**Servo for model steering and small robots**

**Who it is for**
- Builders of model cars and small robots who break plastic-geared servos. Our brand sells it boxed and as a fitted part in kits; a contract maker builds it.
- 60,000 a year.

**What it must do**
- Turn an output shaft to a commanded angle over 180°. A hard limit stops it within 10° beyond each end.
- At 6 V: stall torque 0.39 N m, running speed 1,000°/s.
- Carry 0.13 N m for long periods at 25 °C, such as 0.65 kg on a 20 mm horn.
- Take a 39 N sideways pull at the shaft's end.
- Free play at the horn: 2° or less.

**What it fits**
- Horns with 25 teeth, 5.9 mm across, a socket 3 mm deep and an M3 screw.
- Two separate chassis posts, 33 mm apart inside, in a bay 17.5 mm wide. M3 screws stand on 39 x 8 mm. The post at the lead's end has a slot right through it, 8 mm wide, from 12 mm below the mounting face down.
- Output axis on the centre line, 11.75 mm from the screw row at the lead's end, so that existing steering links line up.
- Receivers: 4.8 to 6 V, 3 A at most, command pulses of 0.5 to 2.5 ms, three 0.64 mm pins at 2.54 mm. The lead must reach 250 mm.

**Limits**
- 50 mm long over its mountings, 27 mm deep below the mounting face, 15 mm high above it.
- 40 g with lead.

**Environment**
- Dry and dusty. No immersion.

---

**What the torque and speed leave open**

The bay is 17.5 mm wide, so a body 17 mm wide with 1.1 mm walls has 14.8 mm inside. That admits a 14 mm can motor. A brushed one with rare-earth magnets gives 2.3 mN m per ampere, has 2 ohm and loses 0.1 A. The receiver allows 3 A; I limit the motor to 2.4 A, which gives just over 5.2 mN m.

Four meshes at about 0.9 each pass 0.66 of the power. Stall then needs a ratio of at least 0.39 / (0.0052 x 0.66) = 114. Running at 0.35 A the motor turns at 21,500 rpm, and 1,000°/s allows at most 129. I choose 3.4 x 3.4 x 3.4 x 3 = 117.9.

**Four stages folded onto two pins**

Three stages would need 4.9 to 1 each. At module 0.4 the last wheel would have 54 teeth and measure 22 mm, wider than the bay. Four stages keep the fine wheels to 10.56 mm and the output gear to 13.68 mm.

In a straight row the four centre distances add up to 28.6 mm, but only 22.9 mm lies between the output axis and the far inner wall. So the train folds back. Clusters one and three share a centre pin, 8.8 mm from the output. Cluster two turns on a pin above the motor, 6.6 mm further on. Motor and output end up 15.4 mm apart.

The motor stands upright, so every gear is a plain spur. Its pinion runs inside a moulded tower, and the first wheel reaches it through a window. The second wheel is a cup that hangs over that tower, which puts its teeth low and its pinion high.

**Teeth that survive a stall**

The tooth forces at stall are about 3.5, 10, 28 and 59 N, so the faces grow from 1.0 to 1.2, 2.0 and 3.5 mm. The last mesh carries 0.39 / 0.0066 = 59 N. With 3.3 mm engaged and a form factor of 0.26, the output tooth sees 59 / (3.3 x 0.4 x 0.26) = 170 MPa. The third wheel reaches about 200 MPa when the clusters float apart. Free-cutting brass yields near 300 MPa, so the wheels and output gear are brass.

The cluster pinions are 42CrMo4 steel, since each of their teeth meets the load at least three times as often as the wheel's. The motor pinion carries only 3.5 N and is brass. Ten teeth would be undercut, so pinions are shifted out by 0.4 module and wheels in by the same amount, which leaves the centres standard.

**Holding the pins at both ends**

The centre pin has only about 1.2 mm of grip in the deck, below the hole's lead-in. Standing free, it would put 59 N on that grip from about 5 mm above. The top cover therefore holds both pins' upper ends. Over a 9 mm span the last mesh bends the 1.5 mm pin by 59 x 9 / 4 = 133 N mm, or 400 MPa. The third wheel's load adds to that, so the pins are hardened rollers.

Two mouldings never shrink alike. Only the centre pin's socket is round. The cover's two dowel slots are 0.3 mm longer than wide and point at that pin. The tower pin's socket is drawn out 0.15 mm toward it, so its far end still resists the force that parts the wheels.

**Output shaft and bearings**

The output runs in two 6 x 10 x 2.5 ball bearings, 8.55 mm apart. The lower one sits inside the gear on a moulded post; wholly under the teeth it would lift them by about 1 mm. A 39 N pull acts 6 mm above the upper bearing and loads it with 66 N. The last mesh brings either bearing to about 80 N at worst, against a static rating near 200 N.

The spline stands 3.35 mm clear of the boss, so a 3 mm horn socket bottoms on the shaft before the horn can rub.

**Stopping at 95°**

A hardened pin meets lugs in the top cover 95° to each side. Standing in the gear's face it would have about 2.3 mm of brass to hold it, so it lies across the shaft in a 4.55 mm blind hole. It points away from the train, where it can sweep freely. At stall it carries 67 N about 2.8 mm from its support: 570 MPa, which hardened steel bears. Held by the side wall alone, a lug would see 67 x 1.5 / 1.97 = 51 MPa, about half its strength.

**Reading the angle**

A magnetic sensor on the control board would lie 17.5 mm below the output gear, so it would need a second board under the deck. A potentiometer fits there directly, beside the motor. An acetal coupling grips its flats without play. Its 220° covers the 190° between the stops.

**Case, board and lead**

The case is three mouldings in PA6-GF30: top cover with ears, middle case with deck, and bottom cover. Four 1.6 x 25 screws clamp them, with heads flush in the lower corners. The 2 mm ears have 4 mm holes open to the tip by 2.6 mm slots, too narrow for an M3 screw to leave. The side pull tips the case with 39 x 13 = 510 N mm. The nearer ear's root sees about 30 MPa.

One 0.8 mm board lies under the motor and is soldered to the motor's tabs and the potentiometer's legs, so no inner wires are needed. Only the three-wire lead is loose. The middle case and bottom cover squeeze its rubber grommet by 0.4 mm, which eases a tug on the solder joints; its hold is to be tested.

**Making 60,000 a year**

This volume pays for moulds. All three case parts come from moulds without slides, so outer walls and most deep cores carry 0.5° of draft. The coupling and grommet are moulded too. Seats for pins, bearings and motor need hundredths, so their core pins are ground to size and place after the first shots.

Gears are turned and hobbed. Each wheel is pressed onto its pinion's own teeth, turned down to the pitch circle, so torque passes by shape. Motor, potentiometer, bearings, pins, screws and lead are bought.

**Assembly and service**

The first cluster slides in sideways, its wheel entering the tower's window, and the pins are pressed in. Motor, potentiometer, grommet with lead, and board follow from below. The output, second cluster and third cluster drop in from above and are greased. The top cover, bottom cover and screws close it. On the tester the servo finds both stops and stores its neutral.

For service, four screws free the top cover, and the output and two clusters lift out. The first cluster stays captive until its pin is pulled.

**Check against the brief**

- **Stall torque:** to be tested. The sum 0.0052 x 117.9 x 0.66 = 0.40 N m leaves only about 3%, and it rests on the assumed efficiency.
- **Speed:** to be tested. Steady running gives 21,500 x 6 / 117.9 = 1,090°/s, 9% over, but on an assumed 0.35 A. A move from rest takes longer and is to be timed.
- **Lasting 0.13 N m:** lifting it takes 0.8 A and heats the windings with 1.3 W. Temperature is to be tested.
- **Travel and limits:** met, 180° with stops 5° beyond each end. A full-speed blow on a stop is to be tested.
- **Side pull:** met by calculation, 80 N on bearings rated near 200 N and 30 MPa in an ear that breaks near 100 MPa.
- **Free play:** about 1.5° estimated, and 2° with every fit at its limit. To be tested.
- **Posts, bay and output position:** met. The body is 32.5 x 17 mm in 33 x 17.5 mm, the screws stand on 39 x 8 mm with the output 11.75 mm from their row, and the grommet, 7.2 mm wide, stands in the post's 8 mm slot. That post goes on over the lead before it is fixed to the chassis.
- **Horn, plug and lead:** met, with 25 teeth on 5.9 mm, an M3 thread, three sockets at 2.54 mm and a 300 mm lead.
- **Supply and pulses:** 2.4 A at stall is within 3 A, and the motor's drivers work from 4 V. The controller's software is to be tested.
- **Size:** met, 45 of 50 mm over the ears, 24.3 of 27 mm below the mounting face and 13.05 of 15 mm above.
- **Mass:** met, 34 of 40 g.
- **Dust:** the case joints lap, but the shaft has no seal. To be tested.
- **Volume:** not shown yet. One shift of 2,000 hours a year leaves 2 minutes a servo, and the maker's cycle times must be worked out against that.

Two weak spots stay open. Brass flanks wear under repeated stalls; if a test wears them out, those gears must be steel. There is no slip clutch, so a hard knock at full speed can strip teeth. That blow must be worked out from the rotor's inertia before release, and a clutch added if the teeth can't bear it.

design.py (build123d, millimetres) builds the pieces and their assembly, and ends with product, the parts list, where each made piece names the folder of its shop programs. Its other words: bodies: what moves as one, the first standing still; joins: how the copies of a body hold; joints: a tree, each at 0 in the pose drawn; stops: copies that meet at the end of a range; couples: gears, screws, belts and cables; cables: drawn only; order: each copy with the way it comes from, and how far; show: about six seconds of the product at work; yearly: how many are made in a year; spec: the ratings, loads, sizes and flows of such a product; drives: what moves each axis; tools: tool points with their payload; tolerances: datums, sizes and fits that matter, by piece. Part 1 of 2:

FILE: design.py
"""Metal-gear hobby servo: a can motor, four spur stages, a potentiometer and a control board in a three-piece case."""

import math

from build123d import *


# Case. Its length lies along Y, the output and the lead are at +Y; heights are from the floor.
CASE_L, CASE_W, CASE_R = 32.5, 17, 1
WALL, FLOOR_T = 1.1, 1
DRAFT = 0.5
LOW_SEAM_Z, TOP_SEAM_Z = 6.8, 19.3
SEAM_BREAK, BASE_R = 0.1, 0.4
LEAD_IN = 0.3
MOULD_PLAY = 0.1
UNIT_PLAY = 0.05  # inside bought units
RIB_T = 0.9
ROOM_R = 0.35
SCREW_X, SCREW_Y, POST_R = 6.8, 14.55, 1.7
NOTCH_R, SEAT_Z = 1.6, 1.3
COLLAR_R, COLLAR_Z = 2.5, 2.2
TONGUE_T, TONGUE_H, SIDE_TONGUE_L, END_TONGUE_L = 0.5, 0.6, 20, 7
GATE_DIMPLE_D, GATE_DIMPLE_H, GATE_D = 2.6, 0.2, 1.1
DOWELS, DOWEL_D, DOWEL_H, DOWEL_PLAY, DOWEL_BOSS_D = [(-6.4, 2), (6.4, -11.8)], 1.4, 2, 0.02, 3.1  # they place the top cover on the deck
SLOT_TRAVEL = 0.3  # the dowels enter slots that point at the centre pin, so cover and deck may shrink differently about it
TOWER_TRAVEL = 0.15  # the tower pin's socket is drawn out toward the centre pin only: its far end bears the force that parts the wheels

# Top cover
EAR_Z, EAR_T, EAR_W, EAR_L, EAR_R, EAR_ROOT_R = 24.3, 2, 16, 45, 0.3, 0.4
MOUNT_X, MOUNT_Y, MOUNT_D, MOUNT_SLOT = 8, 39, 4, 2.6
ROOF_Z, ROOF_R, CREASE_R = 30.8, 0.7, 2
SLOPE_Y, SLOPE_END_Z, BEVEL_Y, BEVEL_END_Z = -7.5, 29.1, 14.6, 29.2
PAD_Z, PAD_W, PAD_FRONT, PAD_BACK, PAD_R, PAD_EDGE_R = 31.3, 14.2, -10, 14.4, 0.3, 0.12
LOBE_Y, LOBE_R = -8.1, 4.2
RECESS_W, RECESS_L, RECESS_Y, RECESS_DEPTH = 12.2, 8.2, -4.9, 0.15
BOSS_D, BOSS_Z, CAP_D, CAP_Z, CAP_HOLE = 13, 33.4, 10.4, 34, 6.3
CEILING_Z = 29.9
PILOT_TOP_Z = 28.4
FILM_T, LABEL_GAP = 0.1, 0.15
STICKER_D, STICKER_Z = 8.5, 11.6

# Gear train: 20 degree involutes; pinions are shifted out and wheels in by the same amount
PRESSURE_ANGLE, SHIFT = 20, 0.4
FINE_M, PINION_TEETH, WHEEL_TEETH = 0.3, 10, 34
COARSE_M, LAST_PINION_TEETH, OUTPUT_TEETH = 0.4, 11, 33
BACKLASH, MOTOR_BACKLASH = 0.1, 0.2  # modules, taken off the wheels: with the bores' play a mesh bears centres 0.06 too close, the motor's 0.08
TOOTH_BREAK = 0.1
FIRST_NOSE = 0.5  # this chamfer keeps the first pinion's tips 0.4 off the output's teeth, at either end of its float
STUB_FIT, STUB_BREAK = 0.02, 0.15  # a wheel is pressed onto its pinion's teeth, turned down to their pitch circle
FINE_RATIO, LAST_RATIO = WHEEL_TEETH / PINION_TEETH, OUTPUT_TEETH / LAST_PINION_TEETH
OUTPUT_Y = CASE_L / 2 - 8.5
CENTRE_Y = OUTPUT_Y - COARSE_M * (LAST_PINION_TEETH + OUTPUT_TEETH) / 2
MOTOR_Y = CENTRE_Y - FINE_M * (PINION_TEETH + WHEEL_TEETH) / 2
FIRST_FACE, SECOND_FACE, THIRD_FACE, OUTPUT_FACE = 1, 1.2, 2, 3.5
FIRST_PINION_L, SECOND_PINION_L, THIRD_PINION_L, MOTOR_PINION_L = 2.9, 3.7, 5.85, 2.5
CUP_D, CUP_BORE, CUP_H, CUP_ROOF = 7.3, 6.1, 5, 1.2
SECOND_STUB_L = 1.3  # it stands out of the cup's roof, so that the hard pinion bears on the tower
PIN_D, LONG_PIN_L, SHORT_PIN_L, PINION_BORE = 1.5, 11.8, 7.8, 1.52  # DIN 5402-3 needle rollers
PIN_BOSS_D, PIN_TOP_Z, PIN_END_PLAY = 3.3, 30.45, 0.15
END_PLAY = 0.2  # over each stack of gears; wheels that overlap lie 0.35 apart
SEAT_PLAY, SEAT_GRIP = 0.01, 0.015  # slip and press in moulded seats: their core pins are ground to size and place after the first shots
PIN_GRIP_BAND, PIN_SLIP_BAND, MOTOR_SEAT_BAND = [-0.04, 0.025], [-0.03, 0.035], [-0.035, 0.04]  # limits of those seats, about their drawn sizes
POST_BAND, BEARING_SEAT_BAND = [-0.06, 0.02], [-0.06, 0.035]

# Deck, and the heights of the gears over it
DECK_Z, DECK_T = 20, 1.2
FIRST_Z = 20.2
THIRD_Z = FIRST_Z + FIRST_PINION_L
GEAR_TOP_Z = THIRD_Z + THIRD_PINION_L
SECOND_PINION_Z = GEAR_TOP_Z - SECOND_PINION_L
SECOND_Z = SECOND_PINION_Z + SECOND_STUB_L - CUP_H
TOWER_D, TOWER_Z, TOWER_ROOF = 5.7, 22.8, 0.8
WINDOW_FROM, WINDOW_TO, WINDOW_Z = 1.1, 3.1, 21.55
CRADLE_Y, CRADLE_H, CRADLE_X = -2.5, 6, 5

# Output gear, from the underside of its hub
OUTPUT_Z, OUTPUT_H = 21.55, 15.8
HUB_D, HUB_H = 11.6, 1.55
SHOULDER_D, SHOULDER_H = 6.7, 8.45
SPLINE_D, SPLINE_ROOT_D, SPLINE_TEETH, SPLINE_L = 5.9, 5.25, 25, 3.4  # 25T horn spline, a 90 degree V serration
SPLINE_RUN_OUT = 1.1
OUTPUT_PLAY = 0.1  # end play between the two bearings
HORN_THREAD, HORN_PITCH, HORN_DEPTH, HORN_DRILL_DEPTH, HORN_MOUTH = 3, 0.5, 5, 6.5, 3.4  # M3 horn screw
SHAFT_BREAK, DRILL_ANGLE = 0.15, 118
BEARING_BORE, BEARING_D, BEARING_W = 6, 10, 2.5  # MR106
INNER_RING_D, OUTER_RING_BORE, BALL_D, BALLS, CAGE_T = 7.2, 8.8, 1.2, 11, 0.4
RACE_PLAY, SEAT_FIT, JOURNAL_PLAY, RELIEF_D, RELIEF_H = 0.02, 0.012, 0.01, 8.9, 0.3  # N7 and g6
COUPLING_D, COUPLING_H, COUPLING_FIT, CHIP_ROOM, COUPLING_MOUTH_ANGLE = 4.7, 2, 0.1, 0.3, 120
KEY_W, KEY_R = 1.2, 3  # the coupling's one key, which points the way of the stop pin
GATE_FLAT_Y = 1.8  # the coupling is gated on this flat, so that a vestige of up to 0.5 stays clear of the gear's bore
CRUSH_R, CRUSH_PITCH = 0.3, 1.2  # ribs that grip the potentiometer's flats
STOP_Z, STOP_R, STOP_FIT = 27.9, 6.6, 0.02  # the stop pin lies across the shaft, and its tip sweeps STOP_R
STOP_MOUTH, STOP_PILOT, REAM_SHORT = 2.1, 1.2, 0.5  # a drill's point forms its lead-in; it is pressed down to the step that the reamer leaves
TRAVEL, STOP_ANGLE, LUG_L, LUG_T, LUG_Z = 90, 95, 5, 2, 26.95

# Motor
MOTOR_D, MOTOR_L, MOTOR_FACE_Z = 14, 14, 18
MOTOR_BOSS_D, MOTOR_BOSS_H, MOTOR_SHAFT_D, MOTOR_KNURL_D, MOTOR_SHAFT_L = 4, 1, 1.5, 1.53, 3.7
MOTOR_SCREW_X, MOTOR_END_T, MAGNET_BORE, ARMATURE_D, ARMATURE_L, COMMUTATOR_D = 5, 1.6, 10.4, 10, 7, 3
TAB_X, TAB_W, TAB_T, TAB_L = 5, 1, 0.3, 1.5

# Potentiometer
POT_W, POT_H, POT_BUSH_D, POT_BUSH_H = 10, 6, 5, 1.2
POT_SHAFT_D, POT_FLATS, POT_FLAT_L, POT_SHAFT_L, POT_ROOT = 3, 2, 3, 7.4, 3
POT_EAR, POT_EAR_D, POT_EAR_T = (-4.6, -6.8), 3.2, 1
POT_LEG_X, POT_LEG_PITCH, POT_LEG_W, POT_LEG_L = -4.4, 2, 0.7, 10.3
POT_ANGLE, POT_FLOAT = 220, 0.3  # its shaft floats on the wiper's spring further than the output can lift, so a pull ends in the upper bearing
POT_RIB_L, POT_RIB_H, POST_BORE = 7, 2, 3.4
POT_Z = DECK_Z - DECK_T

# Screws, 1.6 across
SCREW_D, SCREW_HEAD_H, SCREW_CLEAR, SCREW_PILOT = 1.6, 1.3, 1.75, 1.35
CASE_SCREW_L, POT_SCREW_L, MOTOR_SCREW_L = 25, 6, 4
TAPPING_HEAD_D, MACHINE_HEAD_D, MACHINE_PITCH = 3, 3.2, 0.35
CROSS_L, CROSS_W, CROSS_DEPTH = 1.7, 0.4, 0.8

# Control board, parts downward
BOARD_W, BOARD_L, BOARD_T, BOARD_CORNER = 14, 28.4, 0.8, 3
BOARD_Z = MOTOR_FACE_Z - MOTOR_L
BOARD_BOSS_HOLE, TAB_HOLE, LEG_HOLE, WIRE_HOLE = 4.2, 1.3, 1, 0.7
LEAD_PAD_Y, LEAD_PAD_PITCH = 9.4, 1.8
BOARD_NOTCH_X, BOARD_NOTCH_W, BOARD_KEY_X, BOARD_KEY_H = 6.5, 1.1, 6.3, 0.7  # two ribs of the middle case key into its edges
LEDGE_YS, LEDGE_X, LEDGE_GAP = (-5, OUTPUT_Y), 5.6, 0.05  # the bottom cover's ledges hold it against the motor and those ribs

# Lead, grommet and plug
WIRE_D = 1.3
NECK_W, NECK_H, FLANGE_W, FLANGE_H, FLANGE_T, TAIL_L = 5.6, 3, 7.2, 4.4, 0.9, 1.5
GROMMET_SQUEEZE = 0.4  # the covers press a quarter out of the rubber over the lead, which relieves its joints
PLUG_L, PLUG_W, PLUG_H, PLUG_PITCH = 14, 7.9, 2.6, 2.54  # JR servo socket for 0.64 square pins
PLUG_REAR_L, PLUG_STEP, PLUG_KEY, PLUG_NOSE, PLUG_MOUTH = 5, 0.15, 0.5, 0.8, 0.9
CONTACT_W, CONTACT_L, CONTACT_BORE, WINDOW_L, LATCH_L, LATCH_W = 1.6, 11, 0.64, 2.4, 3, 1
PLUG_AT, PLUG_HEADING = (29, 30.8), 185
# The middle wire of the coiled lead: x, y, z, and the ribbon's roll about it
LEAD_COIL = [(0.5, 26, 5.5, 10), (4, 35, 2.8, 45), (11, 41.5, 2, 70), (20.5, 47, 2, 80), (31, 49.5, 2, 85), (39, 46.5, 2, 90),
             (42, 39.5, 2, 105), (39, 31, 2, 110), (31, 25.3, 2, 110), (23.5, 23.5, 2.5, 105), (12, 22, 6, 100), (4, 23.5, 9.5, 90),
             (-1, 28.5, 10, 80), (-0.5, 36, 8.5, 75), (6, 42.5, 7.5, 70), (16.5, 48.5, 7, 75), (28.5, 51.5, 7, 85), (38, 49, 7, 85),
             (40.5, 43.5, 7, 90), (36.5, 37, 7, 85), (28, 32.5, 7.5, 60), (17.5, 29.5, 9.5, 60), (8.5, 28.5, 12.5, 75),
             (2, 30.5, 14, 90), (-0.5, 36.5, 13.5, 80), (3.5, 45, 13, 70), (11.5, 50, 13, 75), (24, 52.5, 12.5, 85),
             (35.5, 49.5, 12, 90), (40.5, 43, 11, 100), (40, 36, 7.5, 135), (35, 32.5, 3.2, 170)]

ON_BASE = (Align.CENTER, Align.CENTER, Align.MIN)
HANGING = (Align.CENTER, Align.CENTER, Align.MAX)
LEAN = math.tan(math.radians(DRAFT))
SEAM_INSET = (TOP_SEAM_Z - LOW_SEAM_Z) * LEAN
EAR_INSET = SEAM_INSET - (EAR_Z - TOP_SEAM_Z) * LEAN
CORNERS = [(sx * SCREW_X, sy * SCREW_Y) for sx in (-1, 1) for sy in (-1, 1)]
PIN_AXES = [(0, CENTRE_Y), (0, MOTOR_Y)]
MOTOR_SCREWS = [(s * MOTOR_SCREW_X, MOTOR_Y) for s in (-1, 1)]
POT_SCREW = (POT_EAR[0], OUTPUT_Y + POT_EAR[1])
UPPER_BEARING_Z = OUTPUT_Z + SHOULDER_H + OUTPUT_PLAY
STOP_DEPTH = SHOULDER_D / 2 + SHORT_PIN_L - STOP_R
TAB_HOLES = [(s * TAB_X, MOTOR_Y) for s in (-1, 1)]
LEAD_HOLES = [(k * LEAD_PAD_PITCH, LEAD_PAD_Y) for k in (-1, 0, 1)]
POT_HOLES = [(-POT_LEG_X, OUTPUT_Y + k * POT_LEG_PITCH) for k in (-1, 0, 1)]
GROMMET_Y = CASE_L / 2 - WALL / 2


def level(z):
    return Plane.XY.offset(z)


def polar(r, angle):
    return (r * math.cos(angle), r * math.sin(angle))


def tip_d(module, teeth, shift):
    return module * (teeth + 2 + 2 * shift)


def drill_point(d):
    return d / 2 / math.tan(math.radians(DRILL_ANGLE / 2))


def half_section(points):
    """Half of a turned piece's section, from (radius, height) corners."""
    with BuildSketch(Plane.XZ) as section:
        Polygon(*points, align=None)
    return section.sketch


def tooth_gaps(module, teeth, shift, backlash=0.0, deeper=0.0):
    """The gaps of an involute gear that has a tooth on +X: two flanks and a full root radius each."""
    pressure = math.radians(PRESSURE_ANGLE)
    pitch_r = module * teeth / 2
    base_r, root_r = pitch_r * math.cos(pressure), pitch_r - module * (1.25 - shift) - deeper
    out_r = tip_d(module, teeth, shift) / 2 + module / 20
    thickness = module * (math.pi / 2 + 2 * shift * math.tan(pressure)) - backlash

    def flank(r, side):
        roll = math.acos(min(1, base_r / r))
        tooth = thickness / (2 * pitch_r) + math.tan(pressure) - pressure - math.tan(roll) + roll
        return polar(r, side * (math.pi / teeth - tooth))

    radii = [base_r + (out_r - base_r) * (k / 4) ** 1.5 for k in range(5)]
    with BuildSketch() as gap:
        with BuildLine():
            for side in (-1, 1):
                Spline(*[flank(r, side) for r in radii])
            ThreePointArc(flank(base_r, -1), (root_r, 0), flank(base_r, 1))
            ThreePointArc(flank(out_r, -1), (out_r + module / 4, 0), flank(out_r, 1))
        make_face()
    with BuildSketch() as gaps:
        with PolarLocations(0, teeth, start_angle=180 / teeth):
            add(gap.sketch)
    return gaps.sketch


def stub_socket(module, teeth):
    """The splined hole of a wheel: its pinion's stub teeth, less the press fit."""
    with BuildSketch() as socket:
        Circle((module * teeth - STUB_FIT) / 2)
        add(tooth_gaps(module, teeth, SHIFT, STUB_FIT, STUB_FIT / 2), mode=Mode.SUBTRACT)
    return socket.sketch


def outline(z, inset=0.0):
    with BuildSketch(level(z)) as plan:
        RectangleRounded(CASE_W - 2 * inset, CASE_L - 2 * inset, CASE_R)
    return plan.sketch


def corner_pads(radius):
    """A pad round each case screw that runs out into the case's corner."""
    with BuildSketch() as pads:
        with Locations(*[(x + math.copysign(radius, x), y + math.copysign(radius, y)) for x, y in CORNERS]):
            RectangleRounded(4 * radius, 4 * radius, radius)
    return pads.sketch


def room(z, inset=0.0, post_r=POST_R):
    """The inside of the case at height z, between the four screw posts."""
    with BuildSketch(level(z)) as plan:
        Rectangle(CASE_W - 2 * (WALL + inset), CASE_L - 2 * (WALL + inset))
        add(corner_pads(post_r + inset), mode=Mode.SUBTRACT)
        half_w, half_l = CASE_W / 2 - WALL - inset, CASE_L / 2 - WALL - inset
        fillet([v for v in plan.vertices() if abs(v.X) > half_w - 0.01 or abs(v.Y) > half_l - 0.01], ROOM_R)
    return plan.sketch


def room_core(z, to_z, inset=0.0):
    """The room from its open end at z, drafted toward to_z."""
    with BuildPart() as core:
        extrude(room(z, inset), to_z - z)
        draft(core.faces().filter_by(Plane.XY, reverse=True), level(z), math.copysign(DRAFT, to_z - z))
    return core.part


def tongues(play=0.0):
    """The lips by which the middle case laps into the bottom cover."""
    with BuildSketch(level(LOW_SEAM_Z)) as lips:
        with GridLocations(CASE_W - 2 * WALL + TONGUE_T, 0, 2, 1):
            Rectangle(TONGUE_T + 2 * play, SIDE_TONGUE_L + 2 * play)
        with Locations((0, -CASE_L / 2 + WALL - TONGUE_T / 2)):
            Rectangle(END_TONGUE_L + 2 * play, TONGUE_T + 2 * play)
    return lips.sketch


def grommet_notch():
    with BuildSketch(Plane.XZ.offset(-GROMMET_Y)) as notch:
        with Locations((0, LOW_SEAM_Z)):
            Rectangle(NECK_W, NECK_H - GROMMET_SQUEEZE)
    return notch.sketch


def roof_profile(top, drop=0.0):
    """The cover from the side: a flat roof, a long slope over the motor and a bevel at the lead's end."""
    end = CASE_L / 2
    with BuildSketch(Plane.YZ) as side:
        Polygon((-end, 0), (end, 0), (end, BEVEL_END_Z - drop), (BEVEL_Y - drop, top), (SLOPE_Y, top), (-end, SLOPE_END_Z - drop), align=None)
        fillet(side.vertices().group_by(Axis.Y)[-1], CREASE_R)
    return side.sketch


def tower_window():
    """The slot through the deck that opens the motor tower toward the first wheel."""
    with BuildSketch(level(MOTOR_FACE_Z)) as slot:
        with Locations((0, MOTOR_Y + (WINDOW_FROM + WINDOW_TO) / 2)):
            Rectangle(TOWER_D, WINDOW_TO - WINDOW_FROM)
    return slot.sketch


def socket(d, depth, mouth=LEAD_IN):
    """A cored hole with its lead-in, from z = 0 upward; a deep one is drafted."""
    end = d / 2 - (depth * LEAN if depth > 3 else 0)
    with BuildPart() as hole:
        revolve(half_section([(0, 0), (d / 2 + mouth, 0), (d / 2, mouth), (end, depth), (0, depth)]), Axis.Z)
    return hole.part


def slot_socket(d, depth, mouth=LEAD_IN, travel=SLOT_TRAVEL):
    """A socket that is drawn out along X by that travel."""
    with BuildPart() as hole:
        with BuildSketch(level(mouth)):
            SlotCenterToCenter(travel, d)
        extrude(amount=depth - mouth, taper=DRAFT if depth > 3 else 0)
        with BuildSketch():
            SlotCenterToCenter(travel, d + 2 * mouth)
        extrude(amount=mouth, taper=45)
    return hole.part


def from_centre_pin(x, y, z):
    """That place, with its X pointing away from the centre pin."""
    return Location((x, y, z), math.degrees(math.atan2(y - CENTRE_Y, x)))


def make_top_cover():
    with BuildPart() as hollow:
        add(room_core(TOP_SEAM_Z, CEILING_Z, SEAM_INSET))
        extrude(roof_profile(CEILING_Z, ROOF_Z - CEILING_Z + SEAM_BREAK), CASE_W, both=True, mode=Mode.INTERSECT)
        # Pin bosses
        with BuildSketch(level(GEAR_TOP_Z + END_PLAY)):
            with Locations(*PIN_AXES):
                Circle(PIN_BOSS_D / 2)
        extrude(amount=WALL, mode=Mode.SUBTRACT)
        # Dowel bosses
        with BuildSketch(level(CEILING_Z)):
            with Locations(*DOWELS):
                Circle(DOWEL_BOSS_D / 2)
        extrude(amount=DECK_Z + MOULD_PLAY - CEILING_Z, taper=DRAFT, mode=Mode.SUBTRACT)
        # Stop lugs
        with BuildSketch(level(ROOF_Z)):
            for side in (-1, 1):
                with Locations(Location((0, OUTPUT_Y), 90 - side * STOP_ANGLE)):
                    with Locations((BOSS_D / 2, -side * (PIN_D + LUG_T) / 2)):
                        Rectangle(LUG_L, LUG_T)
        extrude(amount=LUG_Z - ROOF_Z, taper=DRAFT, mode=Mode.SUBTRACT)
    with BuildPart() as cover:
        extrude(outline(EAR_Z, EAR_INSET), ROOF_Z + 1 - EAR_Z, taper=DRAFT)
        extrude(roof_profile(ROOF_Z), CASE_W, both=True, mode=Mode.INTERSECT)
        roof = [f for f in cover.faces() if f.normal_at().Z > 0.5]
        fillet([e for f in roof for e in f.edges() if sum(e in g.edges() for g in roof) == 1], ROOF_R)
        extrude(outline(EAR_Z, EAR_INSET), TOP_SEAM_Z - EAR_Z, taper=DRAFT)
        chamfer(cover.edges().group_by(Axis.Z)[0], SEAM_BREAK)
        # Ears, each with two holes that are open to its tip
        with BuildSketch(level(EAR_Z)):
            RectangleRounded(EAR_W, EAR_L, EAR_R)
            with GridLocations(MOUNT_X, MOUNT_Y, 2, 2):
                Circle(MOUNT_D / 2, mode=Mode.SUBTRACT)
            with GridLocations(MOUNT_X, EAR_L, 2, 2):
                Rectangle(MOUNT_SLOT, EAR_L - MOUNT_Y, mode=Mode.SUBTRACT)
        extrude(amount=EAR_T)
        ear_top = cover.edges().filter_by_position(Axis.Z, EAR_Z + EAR_T - 0.01, EAR_Z + EAR_T + 0.01)
        fillet(ear_top.filter_by(lambda e: CASE_L / 2 - CASE_R < abs(e.center().Y) < CASE_L / 2), EAR_ROOT_R)
        # Raised pad with its lobe and the label's recess
        with BuildSketch(level(PAD_Z)):
            with Locations((0, (PAD_FRONT + PAD_BACK) / 2)):
                RectangleRounded(PAD_W, PAD_BACK - PAD_FRONT, PAD_R)
            with Locations((0, LOBE_Y)):
                Circle(LOBE_R)
        extrude(amount=SLOPE_END_Z - PAD_Z)
        fillet(cover.edges().group_by(Axis.Z)[-1], PAD_EDGE_R)
        with Locations((0, RECESS_Y, PAD_Z)):
            Box(RECESS_W, RECESS_L, RECESS_DEPTH, align=HANGING, mode=Mode.SUBTRACT)
        # Stepped output boss
        with Locations((0, OUTPUT_Y, CEILING_Z)):
            Cylinder(BOSS_D / 2, BOSS_Z - CEILING_Z, align=ON_BASE)
            Cylinder(CAP_D / 2, CAP_Z - CEILING_Z, align=ON_BASE)
        chamfer(cover.edges().filter_by_position(Axis.Z, BOSS_Z, BOSS_Z).sort_by(SortBy.RADIUS)[-1], SEAM_BREAK)
        chamfer(cover.edges().group_by(Axis.Z)[-1], SEAM_BREAK)
        add(hollow.part, mode=Mode.SUBTRACT)
        # The bearing is pressed into this seat, up to a shoulder that bears on the outer ring only
        seat_r, seat_top = (BEARING_D - SEAT_GRIP) / 2, UPPER_BEARING_Z + BEARING_W
        seat = half_section([(0, LUG_Z), (seat_r + LEAD_IN, LUG_Z), (seat_r + LEAD_IN / 2, CEILING_Z), (seat_r, CEILING_Z + LEAD_IN), (seat_r, seat_top),
                             (RELIEF_D / 2, seat_top), (RELIEF_D / 2, seat_top + RELIEF_H), (CAP_HOLE / 2 + LEAD_IN, seat_top + RELIEF_H),
                             (CAP_HOLE / 2, seat_top + RELIEF_H + LEAD_IN), (CAP_HOLE / 2, CAP_Z), (0, CAP_Z)])
        revolve(Pos(0, OUTPUT_Y) * seat, Axis((0, OUTPUT_Y, 0), (0, 0, 1)), mode=Mode.SUBTRACT)
        # The centre pin's round socket, the slots of the tower pin and the dowels, and the screws' pilot holes
        socket_z = GEAR_TOP_Z + END_PLAY
        socket_depth = PIN_TOP_Z + PIN_END_PLAY - socket_z
        with Locations((0, CENTRE_Y, socket_z)):
            add(socket(PIN_D + SEAT_PLAY, socket_depth), mode=Mode.SUBTRACT)
        with Locations(from_centre_pin(0, MOTOR_Y + TOWER_TRAVEL / 2, socket_z)):
            add(slot_socket(PIN_D + SEAT_PLAY, socket_depth, travel=TOWER_TRAVEL), mode=Mode.SUBTRACT)
        with Locations(*[from_centre_pin(x, y, DECK_Z + MOULD_PLAY) for x, y in DOWELS]):
            add(slot_socket(DOWEL_D + DOWEL_PLAY, PILOT_TOP_Z - DECK_Z - MOULD_PLAY, LEAD_IN / 2), mode=Mode.SUBTRACT)
        with Locations(*[(x, y, TOP_SEAM_Z) for x, y in CORNERS]):
            add(socket(SCREW_PILOT, PILOT_TOP_Z - TOP_SEAM_Z), mode=Mode.SUBTRACT)
    return cover.part


def board_rib():
    """Along the +X wall, from the deck down to the board, where a key enters the board's notch."""
    tongue_z, wall_x = LOW_SEAM_Z - TONGUE_H, CASE_W / 2 - WALL
    lean = (POT_Z - tongue_z) * LEAN
    with BuildPart() as rib:
        with BuildSketch(level(POT_Z)):
            with Locations((LEDGE_X - lean, OUTPUT_Y)):
                Rectangle(wall_x + TONGUE_T / 2 - LEDGE_X + 2 * lean, RIB_T + 2 * lean, align=(Align.MIN, Align.CENTER))
        extrude(amount=tongue_z - POT_Z, taper=DRAFT)
        for x, top, bottom in ((LEDGE_X, tongue_z, BOARD_Z), (BOARD_KEY_X, BOARD_Z, BOARD_Z - BOARD_KEY_H)):
            with Locations((x, OUTPUT_Y, top)):
                Box(wall_x - 2 * MOULD_PLAY - x, RIB_T, top - bottom, align=(Align.MIN, Align.CENTER, Align.MAX))
        chamfer(rib.edges().group_by(Axis.Z)[0], 2 * MOULD_PLAY)
    return rib.part


def make_middle_case():
    rib, dowel_r, dowel_z = board_rib(), DOWEL_D / 2, DECK_Z + DOWEL_H
    with BuildPart() as dowel:
        tip_r = dowel_r - (DOWEL_H - 2 * LEAD_IN) * LEAN
        revolve(half_section([(0, TOP_SEAM_Z), (dowel_r, TOP_SEAM_Z), (dowel_r, DECK_Z + LEAD_IN), (tip_r, dowel_z - LEAD_IN), (tip_r - LEAD_IN, dowel_z), (0, dowel_z)]), Axis.Z)
    with BuildPart() as case:
        extrude(outline(LOW_SEAM_Z), TOP_SEAM_Z - LOW_SEAM_Z, taper=DRAFT)
        # The deck stands proud, as the top cover's spigot
        extrude(room(TOP_SEAM_Z, SEAM_INSET + MOULD_PLAY), DECK_Z - TOP_SEAM_Z)
        chamfer(case.edges().group_by(Axis.Z)[-1], LEAD_IN)
        add(room_core(LOW_SEAM_Z, POT_Z), mode=Mode.SUBTRACT)
        extrude(tongues(), -TONGUE_H)
        extrude(grommet_notch(), WALL, both=True, mode=Mode.SUBTRACT)
        # Over the deck: the dowels, the lower bearing's post, the centre pin's boss and the motor tower
        with Locations(*DOWELS):
            add(dowel.part)
        post_r, post_top = (BEARING_BORE - SEAT_PLAY) / 2, OUTPUT_Z + BEARING_W
        post = half_section([(0, DECK_Z), (SHOULDER_D / 2, DECK_Z), (SHOULDER_D / 2, OUTPUT_Z), (post_r, OUTPUT_Z), (post_r, post_top - LEAD_IN), (post_r - LEAD_IN, post_top), (0, post_top)])
        revolve(Pos(0, OUTPUT_Y) * post, Axis((0, OUTPUT_Y, 0), (0, 0, 1)))
        with Locations((0, CENTRE_Y, DECK_Z)):
            Cylinder(PIN_BOSS_D / 2, FIRST_Z - DECK_Z, align=ON_BASE)
        with Locations((0, MOTOR_Y, DECK_Z)):
            Cylinder(TOWER_D / 2, TOWER_Z - DECK_Z, align=ON_BASE)
        with Locations((0, MOTOR_Y, TOWER_Z)):
            Cylinder(PIN_BOSS_D / 2, SECOND_PINION_Z - TOWER_Z, align=ON_BASE)
        # Under the deck: the motor's seat and cradle, the potentiometer's ribs and screw boss, the board's ribs
        with BuildSketch(level(POT_Z)):
            with Locations((0, MOTOR_Y)):
                SlotCenterToCenter(2 * MOTOR_SCREW_X, PIN_BOSS_D)
                Circle(TOWER_D / 2 + WALL)
            SlotCenterPoint((0, MOTOR_Y + (CENTRE_Y - MOTOR_Y) / 2), (0, CENTRE_Y), PIN_BOSS_D)
        extrude(amount=MOTOR_FACE_Z - POT_Z)
        with BuildSketch(level(POT_Z)):
            with Locations((0, CRADLE_Y)):
                Rectangle(CASE_W - WALL, RIB_T + 2 * CRADLE_H * LEAN)
            with Locations((0, MOTOR_Y)):
                Circle(MOTOR_D / 2 + MOULD_PLAY, mode=Mode.SUBTRACT)
                Rectangle(2 * CRADLE_X, CASE_L, mode=Mode.SUBTRACT)
        extrude(amount=-CRADLE_H, taper=DRAFT)
        with BuildSketch(level(POT_Z)):
            with Locations((0, OUTPUT_Y)):
                with GridLocations(POT_W + RIB_T + 2 * MOULD_PLAY, 0, 2, 1):
                    Rectangle(RIB_T, POT_RIB_L)
        extrude(amount=-POT_RIB_H)
        rib_ends = case.edges().filter_by(Axis.Y).filter_by_position(Axis.Z, POT_Z - POT_RIB_H - 0.01, POT_Z - POT_RIB_H + 0.01)
        chamfer(rib_ends.filter_by(lambda e: abs(e.center().X) < (POT_W + RIB_T) / 2), LEAD_IN)
        with BuildSketch(level(POT_Z)):
            with Locations(POT_SCREW):
                Circle(POT_EAR_D / 2)
        extrude(amount=POT_EAR_T - POT_H, taper=DRAFT)
        add(rib)
        mirror(rib, Plane.YZ)
        # Cored from below. The motor's boss is a slip fit, which sets the first mesh; the bore runs on undrafted round the pinion
        with Locations((0, MOTOR_Y, MOTOR_FACE_Z)):
            add(socket(MOTOR_BOSS_D + SEAT_PLAY, MOTOR_BOSS_H), mode=Mode.SUBTRACT)
            Cylinder((MOTOR_BOSS_D + SEAT_PLAY) / 2, TOWER_Z - TOWER_ROOF - MOTOR_FACE_Z, align=ON_BASE, mode=Mode.SUBTRACT)
        extrude(tower_window(), WINDOW_Z - MOTOR_FACE_Z, taper=DRAFT, mode=Mode.SUBTRACT)
        with Locations((0, OUTPUT_Y, POT_Z)):
            add(socket(POT_BUSH_D + MOULD_PLAY, POT_BUSH_H + MOULD_PLAY), mode=Mode.SUBTRACT)
            add(socket(POST_BORE, post_top - POT_Z), mode=Mode.SUBTRACT)
        with Locations((*POT_SCREW, POT_Z - POT_H + POT_EAR_T)):
            add(socket(SCREW_PILOT, POT_SCREW_L - POT_EAR_T + 2 * LEAD_IN), mode=Mode.SUBTRACT)
        with Locations(*[(x, y, LOW_SEAM_Z) for x, y in CORNERS]):
            add(socket(SCREW_CLEAR + 2 * SEAM_INSET, TOP_SEAM_Z - LOW_SEAM_Z, SEAM_BREAK), mode=Mode.SUBTRACT)
        # Cored from above
        with Locations(*[Location((x, y, DECK_Z), (180, 0, 0)) for x, y in MOTOR_SCREWS]):
            add(socket(SCREW_CLEAR, DECK_Z - MOTOR_FACE_Z, SEAM_BREAK), mode=Mode.SUBTRACT)
        for y, top, length in ((CENTRE_Y, FIRST_Z, LONG_PIN_L), (MOTOR_Y, SECOND_PINION_Z, SHORT_PIN_L)):
            with Locations(Location((0, y, top), (180, 0, 0))):
                add(socket(PIN_D - SEAT_GRIP, top - PIN_TOP_Z + length), mode=Mode.SUBTRACT)
    return case.part


def make_bottom_cover():
    with BuildPart() as hollow:
        add(room_core(LOW_SEAM_Z, FLOOR_T))
        # Collars over the screw notches, and ledges under the board
        extrude(corner_pads(COLLAR_R), COLLAR_Z, mode=Mode.SUBTRACT)
        with Locations(*[(side * (LEDGE_X + WALL), y, FLOOR_T) for side in (-1, 1) for y in LEDGE_YS]):
            Box(2 * WALL, RIB_T, BOARD_Z - BOARD_T - LEDGE_GAP - FLOOR_T, align=ON_BASE, mode=Mode.SUBTRACT)
    with BuildPart() as cover:
        extrude(outline(LOW_SEAM_Z), -LOW_SEAM_Z, taper=DRAFT)
        fillet(cover.edges().group_by(Axis.Z)[0], BASE_R)
        chamfer(cover.edges().group_by(Axis.Z)[-1], SEAM_BREAK)
        add(hollow.part, mode=Mode.SUBTRACT)
        chamfer(cover.faces().sort_by(Axis.Z)[-1].inner_wires()[0].edges(), LEAD_IN)
        # The gate's dimple, with its pip
        Cylinder(GATE_DIMPLE_D / 2, GATE_DIMPLE_H, align=ON_BASE, mode=Mode.SUBTRACT)
        with Locations((0, 0, GATE_DIMPLE_H)):
            Cylinder(GATE_D / 2, GATE_DIMPLE_H / 2, align=HANGING)
        extrude(tongues(MOULD_PLAY), -TONGUE_H - MOULD_PLAY, mode=Mode.SUBTRACT)
        extrude(grommet_notch(), WALL, both=True, mode=Mode.SUBTRACT)
        extrude(corner_pads(NOTCH_R), SEAT_Z, mode=Mode.SUBTRACT)
        with Locations(*[(x, y, SEAT_Z) for x, y in CORNERS]):
            add(socket(SCREW_CLEAR + MOULD_PLAY, LOW_SEAM_Z - SEAT_Z, SEAM_BREAK), mode=Mode.SUBTRACT)
    return cover.part


def make_output_gear():
    tip_r, gear_top, spline_z = tip_d(COARSE_M, OUTPUT_TEETH, -SHIFT) / 2, HUB_H + OUTPUT_FACE, OUTPUT_H - SPLINE_L
    socket_z, core_r = BEARING_W + RELIEF_H, (HORN_THREAD - HORN_PITCH) / 2
    chip_z, core_z = socket_z + COUPLING_H + CHIP_ROOM, OUTPUT_H - HORN_DRILL_DEPTH
    seat_r, journal_r = (BEARING_D - SEAT_FIT) / 2, (BEARING_BORE - JOURNAL_PLAY) / 2
    mouth_z, root_r = socket_z + LEAD_IN / math.tan(math.radians(COUPLING_MOUTH_ANGLE / 2)), SPLINE_ROOT_D / 2
    with BuildPart() as gullets:
        with BuildSketch(level(OUTPUT_H)):
            with PolarLocations(root_r, SPLINE_TEETH, start_angle=180 / SPLINE_TEETH):
                depth = BEARING_BORE / 2 - root_r
                Polygon((0, 0), (depth, -depth), (depth, depth), align=None)
        extrude(amount=-SPLINE_L - SPLINE_RUN_OUT)
        with Locations((0, 0, spline_z)):
            Cone(SHOULDER_D / 2 - LEAD_IN, root_r - TOOTH_BREAK / 2, SPLINE_RUN_OUT, align=HANGING, mode=Mode.SUBTRACT)
    with BuildPart() as gear:
        revolve(half_section([
            (0, chip_z), (COUPLING_D / 2, chip_z), (COUPLING_D / 2, mouth_z), (COUPLING_D / 2 + LEAD_IN, socket_z), (RELIEF_D / 2, socket_z), (RELIEF_D / 2, BEARING_W),
            (seat_r, BEARING_W), (seat_r, LEAD_IN), (seat_r + LEAD_IN / 2, 0), (HUB_D / 2, 0), (HUB_D / 2, HUB_H),
            (tip_r - SHAFT_BREAK, HUB_H), (tip_r, HUB_H + SHAFT_BREAK), (tip_r, gear_top - SHAFT_BREAK), (tip_r - SHAFT_BREAK, gear_top),
            (SHOULDER_D / 2, gear_top), (SHOULDER_D / 2, SHOULDER_H), (journal_r, SHOULDER_H), (journal_r, spline_z - LEAD_IN), (SPLINE_D / 2, spline_z),
            (SPLINE_D / 2, OUTPUT_H - LEAD_IN), (SPLINE_D / 2 - LEAD_IN, OUTPUT_H), (HORN_MOUTH / 2, OUTPUT_H), (HORN_THREAD / 2, OUTPUT_H - (HORN_MOUTH - HORN_THREAD) / 2),
            (HORN_THREAD / 2, OUTPUT_H - HORN_DEPTH), (core_r, OUTPUT_H - HORN_DEPTH), (core_r, core_z), (0, core_z - drill_point(2 * core_r))]), Axis.Z)
        extrude(tooth_gaps(COARSE_M, OUTPUT_TEETH, -SHIFT, BACKLASH * COARSE_M), gear_top, mode=Mode.SUBTRACT)
        add(gullets.part, mode=Mode.SUBTRACT)
        # The coupling's keyway and the stop pin's blind hole
        with Locations((0, 0, socket_z)):
            Box(KEY_R, KEY_W, COUPLING_H, align=(Align.MIN, Align.CENTER, Align.MIN), mode=Mode.SUBTRACT)
        hole_r, pilot_r, pilot_l = (PIN_D - STOP_FIT) / 2, STOP_PILOT / 2, STOP_DEPTH + REAM_SHORT
        hole = half_section([(0, 0), (STOP_MOUTH / 2, 0), (STOP_MOUTH / 2, SHAFT_BREAK), (hole_r, SHAFT_BREAK + drill_point(STOP_MOUTH - 2 * hole_r)),
                             (hole_r, STOP_DEPTH), (pilot_r, STOP_DEPTH), (pilot_r, pilot_l), (0, pilot_l + drill_point(STOP_PILOT))])
        revolve(Location((SHOULDER_D / 2, 0, STOP_Z - OUTPUT_Z), (0, -90, 0)) * hole, Axis((0, 0, STOP_Z - OUTPUT_Z), (1, 0, 0)), mode=Mode.SUBTRACT)
    return gear.part


def pinion(module, teeth, length, stub_l, bore, nose=TOOTH_BREAK):
    """A pinion; at z = 0 its teeth are turned down to the pitch circle over stub_l, for the wheel, and at the far end chamfered by nose."""
    tip_r, stub_r, c = tip_d(module, teeth, SHIFT) / 2, module * teeth / 2, TOOTH_BREAK
    foot = [(stub_r - STUB_BREAK, 0), (stub_r, STUB_BREAK), (stub_r, stub_l), (tip_r, stub_l)] if stub_l else [(tip_r - c, 0), (tip_r, c)]
    with BuildPart() as gear:
        revolve(half_section([(bore / 2, LEAD_IN), (bore / 2 + LEAD_IN, 0), *foot, (tip_r, length - nose), (tip_r - nose, length),
                              (bore / 2 + LEAD_IN, length), (bore / 2, length - LEAD_IN)]), Axis.Z)
        extrude(tooth_gaps(module, teeth, SHIFT), length, mode=Mode.SUBTRACT)
    return gear.part


def wheel(face, module, teeth, cup=False, backlash=BACKLASH):
    """A wheel with a splined hole for a pinion of that module and number of teeth, which enters from above."""
    tip_r, mouth_r, c = tip_d(FINE_M, WHEEL_TEETH, -SHIFT) / 2, module * teeth / 2 + TOOTH_BREAK / 2, TOOTH_BREAK
    top = CUP_H if cup else face
    under = [(0, CUP_H - CUP_ROOF), (CUP_BORE / 2, CUP_H - CUP_ROOF), (CUP_BORE / 2, 0)] if cup else [(0, 0)]
    over = [(CUP_D / 2, face), (CUP_D / 2, CUP_H - c), (CUP_D / 2 - c, CUP_H)] if cup else []
    with BuildPart() as gear:
        revolve(half_section([*under, (tip_r, 0), (tip_r, face - c), (tip_r - c, face), *over, (mouth_r, top), (mouth_r - 2 * LEAD_IN, top - 2 * LEAD_IN), (0, top - 2 * LEAD_IN)]), Axis.Z)
        extrude(tooth_gaps(FINE_M, WHEEL_TEETH, -SHIFT, backlash * FINE_M), face, mode=Mode.SUBTRACT)
        extrude(stub_socket(module, teeth), top, mode=Mode.SUBTRACT)
    return gear.part


def make_motor_pinion():
    return pinion(FINE_M, PINION_TEETH, MOTOR_PINION_L, 0, MOTOR_SHAFT_D, LEAD_IN)


def make_first_pinion():
    return pinion(FINE_M, PINION_TEETH, FIRST_PINION_L, FIRST_FACE, PINION_BORE, FIRST_NOSE)


def make_second_pinion():
    return pinion(FINE_M, PINION_TEETH, SECOND_PINION_L, SECOND_STUB_L, PINION_BORE)


def make_third_pinion():
    return pinion(COARSE_M, LAST_PINION_TEETH, THIRD_PINION_L, THIRD_FACE, PINION_BORE)


def make_first_wheel():
    return wheel(FIRST_FACE, FINE_M, PINION_TEETH, backlash=MOTOR_BACKLASH)


def make_second_wheel():
    return wheel(SECOND_FACE, FINE_M, PINION_TEETH, cup=True)


def make_third_wheel():
    return wheel(THIRD_FACE, COARSE_M, LAST_PINION_TEETH)


def make_coupling():
    """A keyed plug that enters the output gear one way only; four crush ribs in its slot take the potentiometer's flats without play."""
    with BuildPart() as rib:
        revolve(half_section([(0, LEAD_IN), (CRUSH_R / 3, LEAD_IN), (CRUSH_R, 2 * LEAD_IN), (CRUSH_R, COUPLING_H), (0, COUPLING_H)]), Axis.Z)
    with BuildPart() as coupling:
        Cylinder((COUPLING_D + COUPLING_FIT) / 2, COUPLING_H, align=ON_BASE)
        chamfer(coupling.edges().group_by(Axis.Z)[-1], LEAD_IN)
        Box(KEY_R - MOULD_PLAY, KEY_W, COUPLING_H, align=(Align.MIN, Align.CENTER, Align.MIN))
        chamfer(coupling.edges().filter_by(GeomType.LINE).filter_by(Axis.Y).group_by(Axis.Z)[-1], LEAD_IN)
        with BuildSketch():
            Circle((POT_SHAFT_D + MOULD_PLAY) / 2)
            Rectangle(2 * POT_SHAFT_D, POT_FLATS + MOULD_PLAY, mode=Mode.INTERSECT)
        extrude(amount=COUPLING_H, mode=Mode.SUBTRACT)
        chamfer(coupling.faces().sort_by(Axis.Z)[0].inner_wires()[0].edges(), LEAD_IN)
        with GridLocations(CRUSH_PITCH, POT_FLATS - COUPLING_FIT + 2 * CRUSH_R, 2, 2):
            add(rib.part)
        # The gate's flat
        with Locations((0, GATE_FLAT_Y)):
            Box(COUPLING_D, COUPLING_D, COUPLING_H, align=(Align.CENTER, Align.MIN, Align.MIN), mode=Mode.SUBTRACT)
    return coupling.part


def board_corners():
    x, y, c = BOARD_W / 2, BOARD_L / 2, BOARD_CORNER
    return [(x - c, -y), (x, c - y), (x, y - c), (x - c, y), (c - x, y), (-x, y - c), (-x, c - y), (c - x, -y)]


def make_control_board():
    with BuildPart() as board:
        with BuildSketch():
            Polygon(*board_corners(), align=None)
            for places, d in (([(0, MOTOR_Y)], BOARD_BOSS_HOLE), (TAB_HOLES, TAB_HOLE), (POT_HOLES, LEG_HOLE), (LEAD_HOLES, WIRE_HOLE)):
                with Locations(*places):
                    Circle(d / 2, mode=Mode.SUBTRACT)
            for side in (-1, 1):
                SlotCenterPoint((side * BOARD_W / 2, OUTPUT_Y), (side * BOARD_NOTCH_X, OUTPUT_Y), BOARD_NOTCH_W, mode=Mode.SUBTRACT)
        extrude(amount=BOARD_T)
    return board.part


def make_grommet():
    """The lead runs along Z, outward; z = 0 is the middle of the case wall."""
    neck = WALL + 2 * MOULD_PLAY
    with BuildPart() as grommet:
        Box(NECK_W, NECK_H, neck)
        with BuildSketch(level(-neck / 2)):
            RectangleRounded(FLANGE_W, FLANGE_H, ROOF_R)
        extrude(amount=-FLANGE_T)
        with BuildSketch(level(neck / 2)):
            RectangleRounded(FLANGE_W, FLANGE_H, ROOF_R)
        extrude(amount=FLANGE_T)
        with BuildSketch(level(neck / 2 + FLANGE_T)):
            RectangleRounded(NECK_W, NECK_H, ROOF_R)
        extrude(amount=TAIL_L)
        with BuildSketch():
            SlotOverall(3 * WIRE_D, WIRE_D)
        extrude(amount=neck + FLANGE_T + TAIL_L, both=True, mode=Mode.SUBTRACT)
    return grommet.part


def make_top_label():
    with BuildPart() as label:
        with BuildSketch():
            RectangleRounded(RECESS_W - 2 * LABEL_GAP, RECESS_L - 2 * LABEL_GAP, PAD_R)
        extrude(amount=FILM_T)
    return label.part


def make_inspection_sticker():
    with BuildPart() as sticker:
        Cylinder(STICKER_D / 2, FILM_T, align=ON_BASE)
    return sticker.part


def make_pin(length):
    with BuildPart() as pin:
        Cylinder(PIN_D / 2, length, align=ON_BASE)
        chamfer(pin.edges().filter_by(GeomType.CIRCLE), TOOTH_BREAK)
    return pin.part


def make_screw(length, head_d, point):
    """A pan head with a cross recess."""
    r = SCREW_D / 2
    with BuildPart() as screw:
        revolve(half_section([(0, -length), (r - point / 2, -length), (r, point - length), (r, 0), (head_d / 2, 0), (head_d / 2, SCREW_HEAD_H), (0, SCREW_HEAD_H)]), Axis.Z)
        fillet(screw.edges().group_by(Axis.Z)[-1], SCREW_HEAD_H / 2)
        with BuildSketch(level(SCREW_HEAD_H)):
            Rectangle(CROSS_L, CROSS_W)
            Rectangle(CROSS_W, CROSS_L)
        extrude(amount=-CROSS_DEPTH, mode=Mode.SUBTRACT)
    return screw.part


def make_bearing_inner_ring():
    with BuildPart() as ring:
        with BuildSketch(Plane.XZ) as section:
            with Locations((BEARING_BORE / 2, 0)):
                Rectangle((INNER_RING_D - BEARING_BORE) / 2, BEARING_W, align=Align.MIN)
            chamfer(section.vertices().group_by(Axis.X)[0], SHAFT_BREAK)
            with Locations(((BEARING_BORE + BEARING_D) / 4, BEARING_W / 2)):
                Circle(BALL_D / 2 + RACE_PLAY, mode=Mode.SUBTRACT)
        revolve(axis=Axis.Z)
    return ring.part


def make_bearing_outer_ring():
    """With its balls and their cage."""
    race_r = (BEARING_BORE + BEARING_D) / 4
    with BuildPart() as ring:
        with BuildSketch(Plane.XZ) as section:
            with Locations((OUTER_RING_BORE / 2, 0)):
                Rectangle((BEARING_D - OUTER_RING_BORE) / 2, BEARING_W, align=Align.MIN)
            chamfer(section.vertices().group_by(Axis.X)[-1], SHAFT_BREAK)
            with Locations((race_r, BEARING_W / 2)):
                Rectangle(CAGE_T, CAGE_T)
        revolve(axis=Axis.Z)
        with Locations((0, 0, BEARING_W / 2)):
            with PolarLocations(race_r, BALLS, start_angle=180 / BALLS):
                Sphere(BALL_D / 2, rotation=(0, 0, 180))
    return ring.part

def make_motor_can():
    """Can, magnets, end cap and tabs; z = 0 is the front face."""
    r, bore_r, boss_r, c = MOTOR_D / 2, (MOTOR_SHAFT_D + UNIT_PLAY) / 2, MOTOR_BOSS_D / 2, LEAD_IN
    with BuildPart() as can:
        revolve(half_section([(bore_r, MOTOR_BOSS_H), (boss_r - c, MOTOR_BOSS_H), (boss_r, MOTOR_BOSS_H - c), (boss_r, 0), (r - c, 0), (r, -c), (r, -MOTOR_L),
                              (boss_r, -MOTOR_L), (boss_r, -MOTOR_L - MOTOR_BOSS_H), (0, -MOTOR_L - MOTOR_BOSS_H), (0, -MOTOR_L), (bore_r, -MOTOR_L),
                              (bore_r, MOTOR_END_T - MOTOR_L), (r - c, MOTOR_END_T - MOTOR_L), (r - c, -2 * MOTOR_END_T - ARMATURE_L), (MAGNET_BORE / 2, -2 * MOTOR_END_T - ARMATURE_L),
                              (MAGNET_BORE / 2, -2 * MOTOR_END_T), (r - c, -2 * MOTOR_END_T), (r - c, -MOTOR_END_T), (bore_r, -MOTOR_END_T)]), Axis.Z)
        with GridLocations(2 * MOTOR_SCREW_X, 0, 2, 1):
            Hole(SCREW_D / 2, MOTOR_END_T)
        with Locations((0, 0, -MOTOR_L)):
            with GridLocations(2 * TAB_X, 0, 2, 1):
                Box(TAB_T, TAB_W, TAB_L, align=HANGING)
    return can.part


def make_motor_rotor():
    """Shaft with its knurled end, three-pole armature and commutator; z = 0 is the can's front face."""
    r, knurl_z, top = MOTOR_SHAFT_D / 2, MOTOR_SHAFT_L - MOTOR_PINION_L, -2 * MOTOR_END_T
    with BuildPart() as rotor:
        with BuildSketch(level(top)):
            Circle(ARMATURE_D / 2)
            with PolarLocations(ARMATURE_D / 2, 3):
                Rectangle(ARMATURE_D / 2, TAB_W, mode=Mode.SUBTRACT)
        extrude(amount=-ARMATURE_L)
        revolve(half_section([(0, UNIT_PLAY - MOTOR_L), (r, UNIT_PLAY - MOTOR_L), (r, MOTOR_END_T + UNIT_PLAY - MOTOR_L), (COMMUTATOR_D / 2, MOTOR_END_T + UNIT_PLAY - MOTOR_L),
                              (COMMUTATOR_D / 2, -MOTOR_END_T - UNIT_PLAY), (r, -MOTOR_END_T - UNIT_PLAY), (r, knurl_z), (MOTOR_KNURL_D / 2, knurl_z),
                              (MOTOR_KNURL_D / 2, MOTOR_SHAFT_L - SHAFT_BREAK), (r - SHAFT_BREAK, MOTOR_SHAFT_L), (0, MOTOR_SHAFT_L)]), Axis.Z)
    return rotor.part


def make_potentiometer_body():
    """z = 0 is the face that lies on the deck; its three legs reach through the board."""
    with BuildPart() as body:
        with BuildSketch():
            RectangleRounded(POT_W, POT_W, CASE_R)
        extrude(amount=-POT_H)
        Cylinder(POT_BUSH_D / 2, POT_BUSH_H, align=ON_BASE)
        chamfer(body.edges().group_by(Axis.Z)[-1], LEAD_IN)
        with BuildSketch(level(-POT_H)):
            SlotCenterPoint((POT_EAR[0] * 3 / 4, POT_EAR[1] * 3 / 4), POT_EAR, POT_EAR_D)
            with Locations(POT_EAR):
                Circle(SCREW_CLEAR / 2, mode=Mode.SUBTRACT)
        extrude(amount=POT_EAR_T)
        with Locations((POT_LEG_X, 0, -POT_H)):
            with GridLocations(0, POT_LEG_PITCH, 1, 3):
                Box(TAB_T, POT_LEG_W, POT_LEG_L, align=HANGING)
        chamfer(body.edges().filter_by(Axis.X).group_by(Axis.Z)[0], LEAD_IN)
        with Locations((0, 0, POT_BUSH_H)):
            Hole((POT_SHAFT_D + UNIT_PLAY) / 2, POT_BUSH_H + POT_ROOT + UNIT_PLAY)
        with Locations((0, 0, -POT_ROOT - UNIT_PLAY)):
            Cylinder(POT_W / 2 - WALL, POT_EAR_T + UNIT_PLAY + POT_FLOAT, align=ON_BASE, mode=Mode.SUBTRACT)
    return body.part


def make_potentiometer_shaft():
    """With its wiper disc and two flats."""
    with BuildPart() as shaft:
        with Locations((0, 0, -POT_ROOT)):
            Cylinder(POT_SHAFT_D / 2, POT_ROOT + POT_SHAFT_L, align=ON_BASE)
            Cylinder(POT_W / 2 - WALL - LEAD_IN, POT_EAR_T, align=ON_BASE)
        with Locations((0, 0, POT_SHAFT_L)):
            with GridLocations(0, POT_FLATS + POT_SHAFT_D, 1, 2):
                Box(POT_SHAFT_D, POT_SHAFT_D, POT_FLAT_L, align=HANGING, mode=Mode.SUBTRACT)
        chamfer(shaft.edges().group_by(Axis.Z)[-1], SHAFT_BREAK)
    return shaft.part


def make_plug_housing():
    """Along X from its rear; the latch windows face down, and two bevels key it."""
    with BuildPart() as housing:
        with BuildSketch(Plane.YZ) as nose:
            Rectangle(PLUG_W - 2 * PLUG_STEP, PLUG_H - PLUG_STEP, align=(Align.CENTER, Align.MIN))
            chamfer(nose.vertices().group_by(Axis.Y)[-1], PLUG_KEY)
        extrude(amount=PLUG_L)
        Box(PLUG_REAR_L, PLUG_W, PLUG_H, align=(Align.MIN, Align.CENTER, Align.MIN))
        for size, length in ((CONTACT_W + UNIT_PLAY, PLUG_L - PLUG_NOSE), (PLUG_MOUTH, PLUG_L)):
            with BuildSketch(Plane.YZ):
                with Locations((0, PLUG_H / 2 - UNIT_PLAY)):
                    with GridLocations(PLUG_PITCH, 0, 3, 1):
                        Rectangle(size, size)
            extrude(amount=length, mode=Mode.SUBTRACT)
        with BuildSketch():
            with Locations((PLUG_REAR_L, 0)):
                with GridLocations(0, PLUG_PITCH, 1, 3):
                    Rectangle(LATCH_L + WINDOW_L, CONTACT_W, align=(Align.MIN, Align.CENTER))
                    Rectangle(LATCH_L, LATCH_W, align=(Align.MIN, Align.CENTER), mode=Mode.SUBTRACT)
        extrude(amount=PLUG_H / 2, mode=Mode.SUBTRACT)
    return housing.part


def make_plug_contact():
    """A crimp barrel and a box socket, along X."""
    with BuildPart() as contact:
        with BuildSketch(Plane.YZ):
            Rectangle(CONTACT_W, CONTACT_W)
            Rectangle(CONTACT_BORE, CONTACT_BORE, mode=Mode.SUBTRACT)
        extrude(amount=CONTACT_L)
        with BuildSketch(Plane.YZ):
            Circle(WIRE_D / 2)
        extrude(amount=LATCH_L, mode=Mode.SUBTRACT)
    return contact.part


PLUG = Location((*PLUG_AT, 0), PLUG_HEADING)
CONTACTS = [PLUG * Pos(PLUG_L - PLUG_NOSE - CONTACT_L, k * PLUG_PITCH, PLUG_H / 2 - UNIT_PLAY) for k in (-1, 0, 1)]


def lead_wire(k, finish):
    """One wire of the flat lead, from its hole in the board to its contact; k is -1, 0 or 1 across the ribbon."""
    spine = [Vector(0, CASE_L / 2 + FLANGE_T + TAIL_L, LOW_SEAM_Z), *(Vector(p[:3]) for p in LEAD_COIL), CONTACTS[1].position]
    heading = Vector(polar(1, math.radians(PLUG_HEADING)))
    way = [((k * LEAD_PAD_PITCH, LEAD_PAD_Y, BOARD_Z), (0, 0.6, 1)), ((k * WIRE_D, GROMMET_Y - WALL, LOW_SEAM_Z), (0, 1, 0)), (spine[0] + (k * WIRE_D, 0, 0), (0, 1, 0))]
    for before, here, after, (*_, roll) in zip(spine, spine[1:], spine[2:], LEAD_COIL):
        along = ((after - here).normalized() + (here - before).normalized()).normalized()
        across = along.cross(Vector(0, 0, 1)).normalized().rotate(Axis((0, 0, 0), along), roll)
        way.append((here + across * k * WIRE_D, along))
    end = CONTACTS[k + 1].position
    way += [(end - heading * (PLUG_L - PLUG_NOSE - CONTACT_L), heading), (end + heading, heading)]
    return {"d": WIRE_D, "finish": finish, "through": [["case", list(at), list(direction)] for at, direction in way]}


def seat_limits(y, z, d, band):
    """A moulded seat on the case's centre plane, and the limits of its size."""
    return {"at": [0, y, z], "d": d, "size": band}


def stub_limits(cluster, module, teeth, wheel_z):
    """A pinion's stub and its wheel's hole, held so that they always grip."""
    return {f"{cluster} pinion": {"features": [{"at": [0, 0, 2 * STUB_BREAK], "d": module * teeth, "size": "js7"}]},
            f"{cluster} wheel": {"features": [{"at": [0, 0, wheel_z], "d": module * teeth - STUB_FIT, "size": "H7"}]}}


if __name__ == "__main__":
    case_screw, motor_screw = make_screw(CASE_SCREW_L, TAPPING_HEAD_D, 1), make_screw(MOTOR_SCREW_L, MACHINE_HEAD_D, LEAD_IN)
    inner_ring, outer_ring, contact = make_bearing_inner_ring(), make_bearing_outer_ring(), make_plug_contact()
    assembly = Compound(children=[
        Location((0, 0, 0)) * make_middle_case(),  # Middle case-1
        Location((0, 0, 0)) * make_top_cover(),  # Top cover-1
        Location((0, 0, 0)) * make_bottom_cover(),  # Bottom cover-1
        *[Location((x, y, SEAT_Z), (180, 0, 0)) * case_screw for x, y in CORNERS],  # Case screw
        Location((0, OUTPUT_Y, OUTPUT_Z), 90) * make_output_gear(),  # Output gear-1
        Location((0, OUTPUT_Y + STOP_R, STOP_Z), (90, 0, 0)) * make_pin(SHORT_PIN_L),  # Stop pin-1
        Location((0, OUTPUT_Y, OUTPUT_Z + BEARING_W + RELIEF_H), 90) * make_coupling(),  # Coupling-1
        *[Location((0, OUTPUT_Y, z)) * inner_ring for z in (OUTPUT_Z, UPPER_BEARING_Z)],  # Bearing inner ring
        *[Location((0, OUTPUT_Y, z)) * outer_ring for z in (OUTPUT_Z, UPPER_BEARING_Z)],  # Bearing outer ring
        Location((0, CENTRE_Y, PIN_TOP_Z - LONG_PIN_L)) * make_pin(LONG_PIN_L),  # Centre pin-1
        Location((0, MOTOR_Y, PIN_TOP_Z - SHORT_PIN_L)) * make_pin(SHORT_PIN_L),  # Tower pin-1
        Location((0, CENTRE_Y, FIRST_Z), 90) * make_first_wheel(),  # First wheel-1
        Location((0, CENTRE_Y, FIRST_Z), 90) * make_first_pinion(),  # First pinion-1
        Location((0, MOTOR_Y, SECOND_Z)) * make_second_wheel(),  # Second wheel-1
        Location((0, MOTOR_Y, SECOND_PINION_Z)) * make_second_pinion(),  # Second pinion-1
        Location((0, CENTRE_Y, GEAR_TOP_Z), (0, 180, 90)) * make_third_wheel(),  # Third wheel-1
        Location((0, CENTRE_Y, GEAR_TOP_Z), (0, 180, 90)) * make_third_pinion(),  # Third pinion-1
        Location((0, MOTOR_Y, MOTOR_FACE_Z)) * make_motor_can(),  # Motor can-1
        Location((0, MOTOR_Y, MOTOR_FACE_Z)) * make_motor_rotor(),  # Motor rotor-1
        Location((0, MOTOR_Y, MOTOR_FACE_Z + MOTOR_SHAFT_L - MOTOR_PINION_L)) * make_motor_pinion(),  # Motor pinion-1
        *[Location((x, y, DECK_Z)) * motor_screw for x, y in MOTOR_SCREWS],  # Motor screw
        Location((0, OUTPUT_Y, POT_Z)) * make_potentiometer_body(),  # Potentiometer body-1
        Location((0, OUTPUT_Y, POT_Z), 90) * make_potentiometer_shaft(),  # Potentiometer shaft-1
        Location((*POT_SCREW, POT_Z - POT_H), (180, 0, 0)) * make_screw(POT_SCREW_L, TAPPING_HEAD_D, 1),  # Potentiometer screw-1
        Location((0, 0, BOARD_Z), (0, 180, 0)) * make_control_board(),  # Control board-1
        Location((0, GROMMET_Y, LOW_SEAM_Z), (-90, 0, 0)) * make_grommet(),  # Grommet-1
        Location((0, RECESS_Y, PAD_Z - RECESS_DEPTH)) * make_top_label(),  # Top label-1
        Location((0, (STICKER_Z - LOW_SEAM_Z) * LEAN - CASE_L / 2, STICKER_Z), (90 - DRAFT, 0, 0)) * make_inspection_sticker(),  # Inspection sticker-1
        PLUG * make_plug_housing(),  # Plug housing-1
        *[place * contact for place in CONTACTS],  # Plug contact
    ])

UP, DOWN = [0, 0, 1], [0, 0, -1]
CASE_PLASTIC = {"material": "PA6-GF30", "finish": "#38393c plastic"}
BRASS = {"material": "brass C360", "finish": "brass"}
STEEL = {"material": "alloy steel 42CrMo4", "finish": "steel"}  # cut as sold, at about 30 HRC
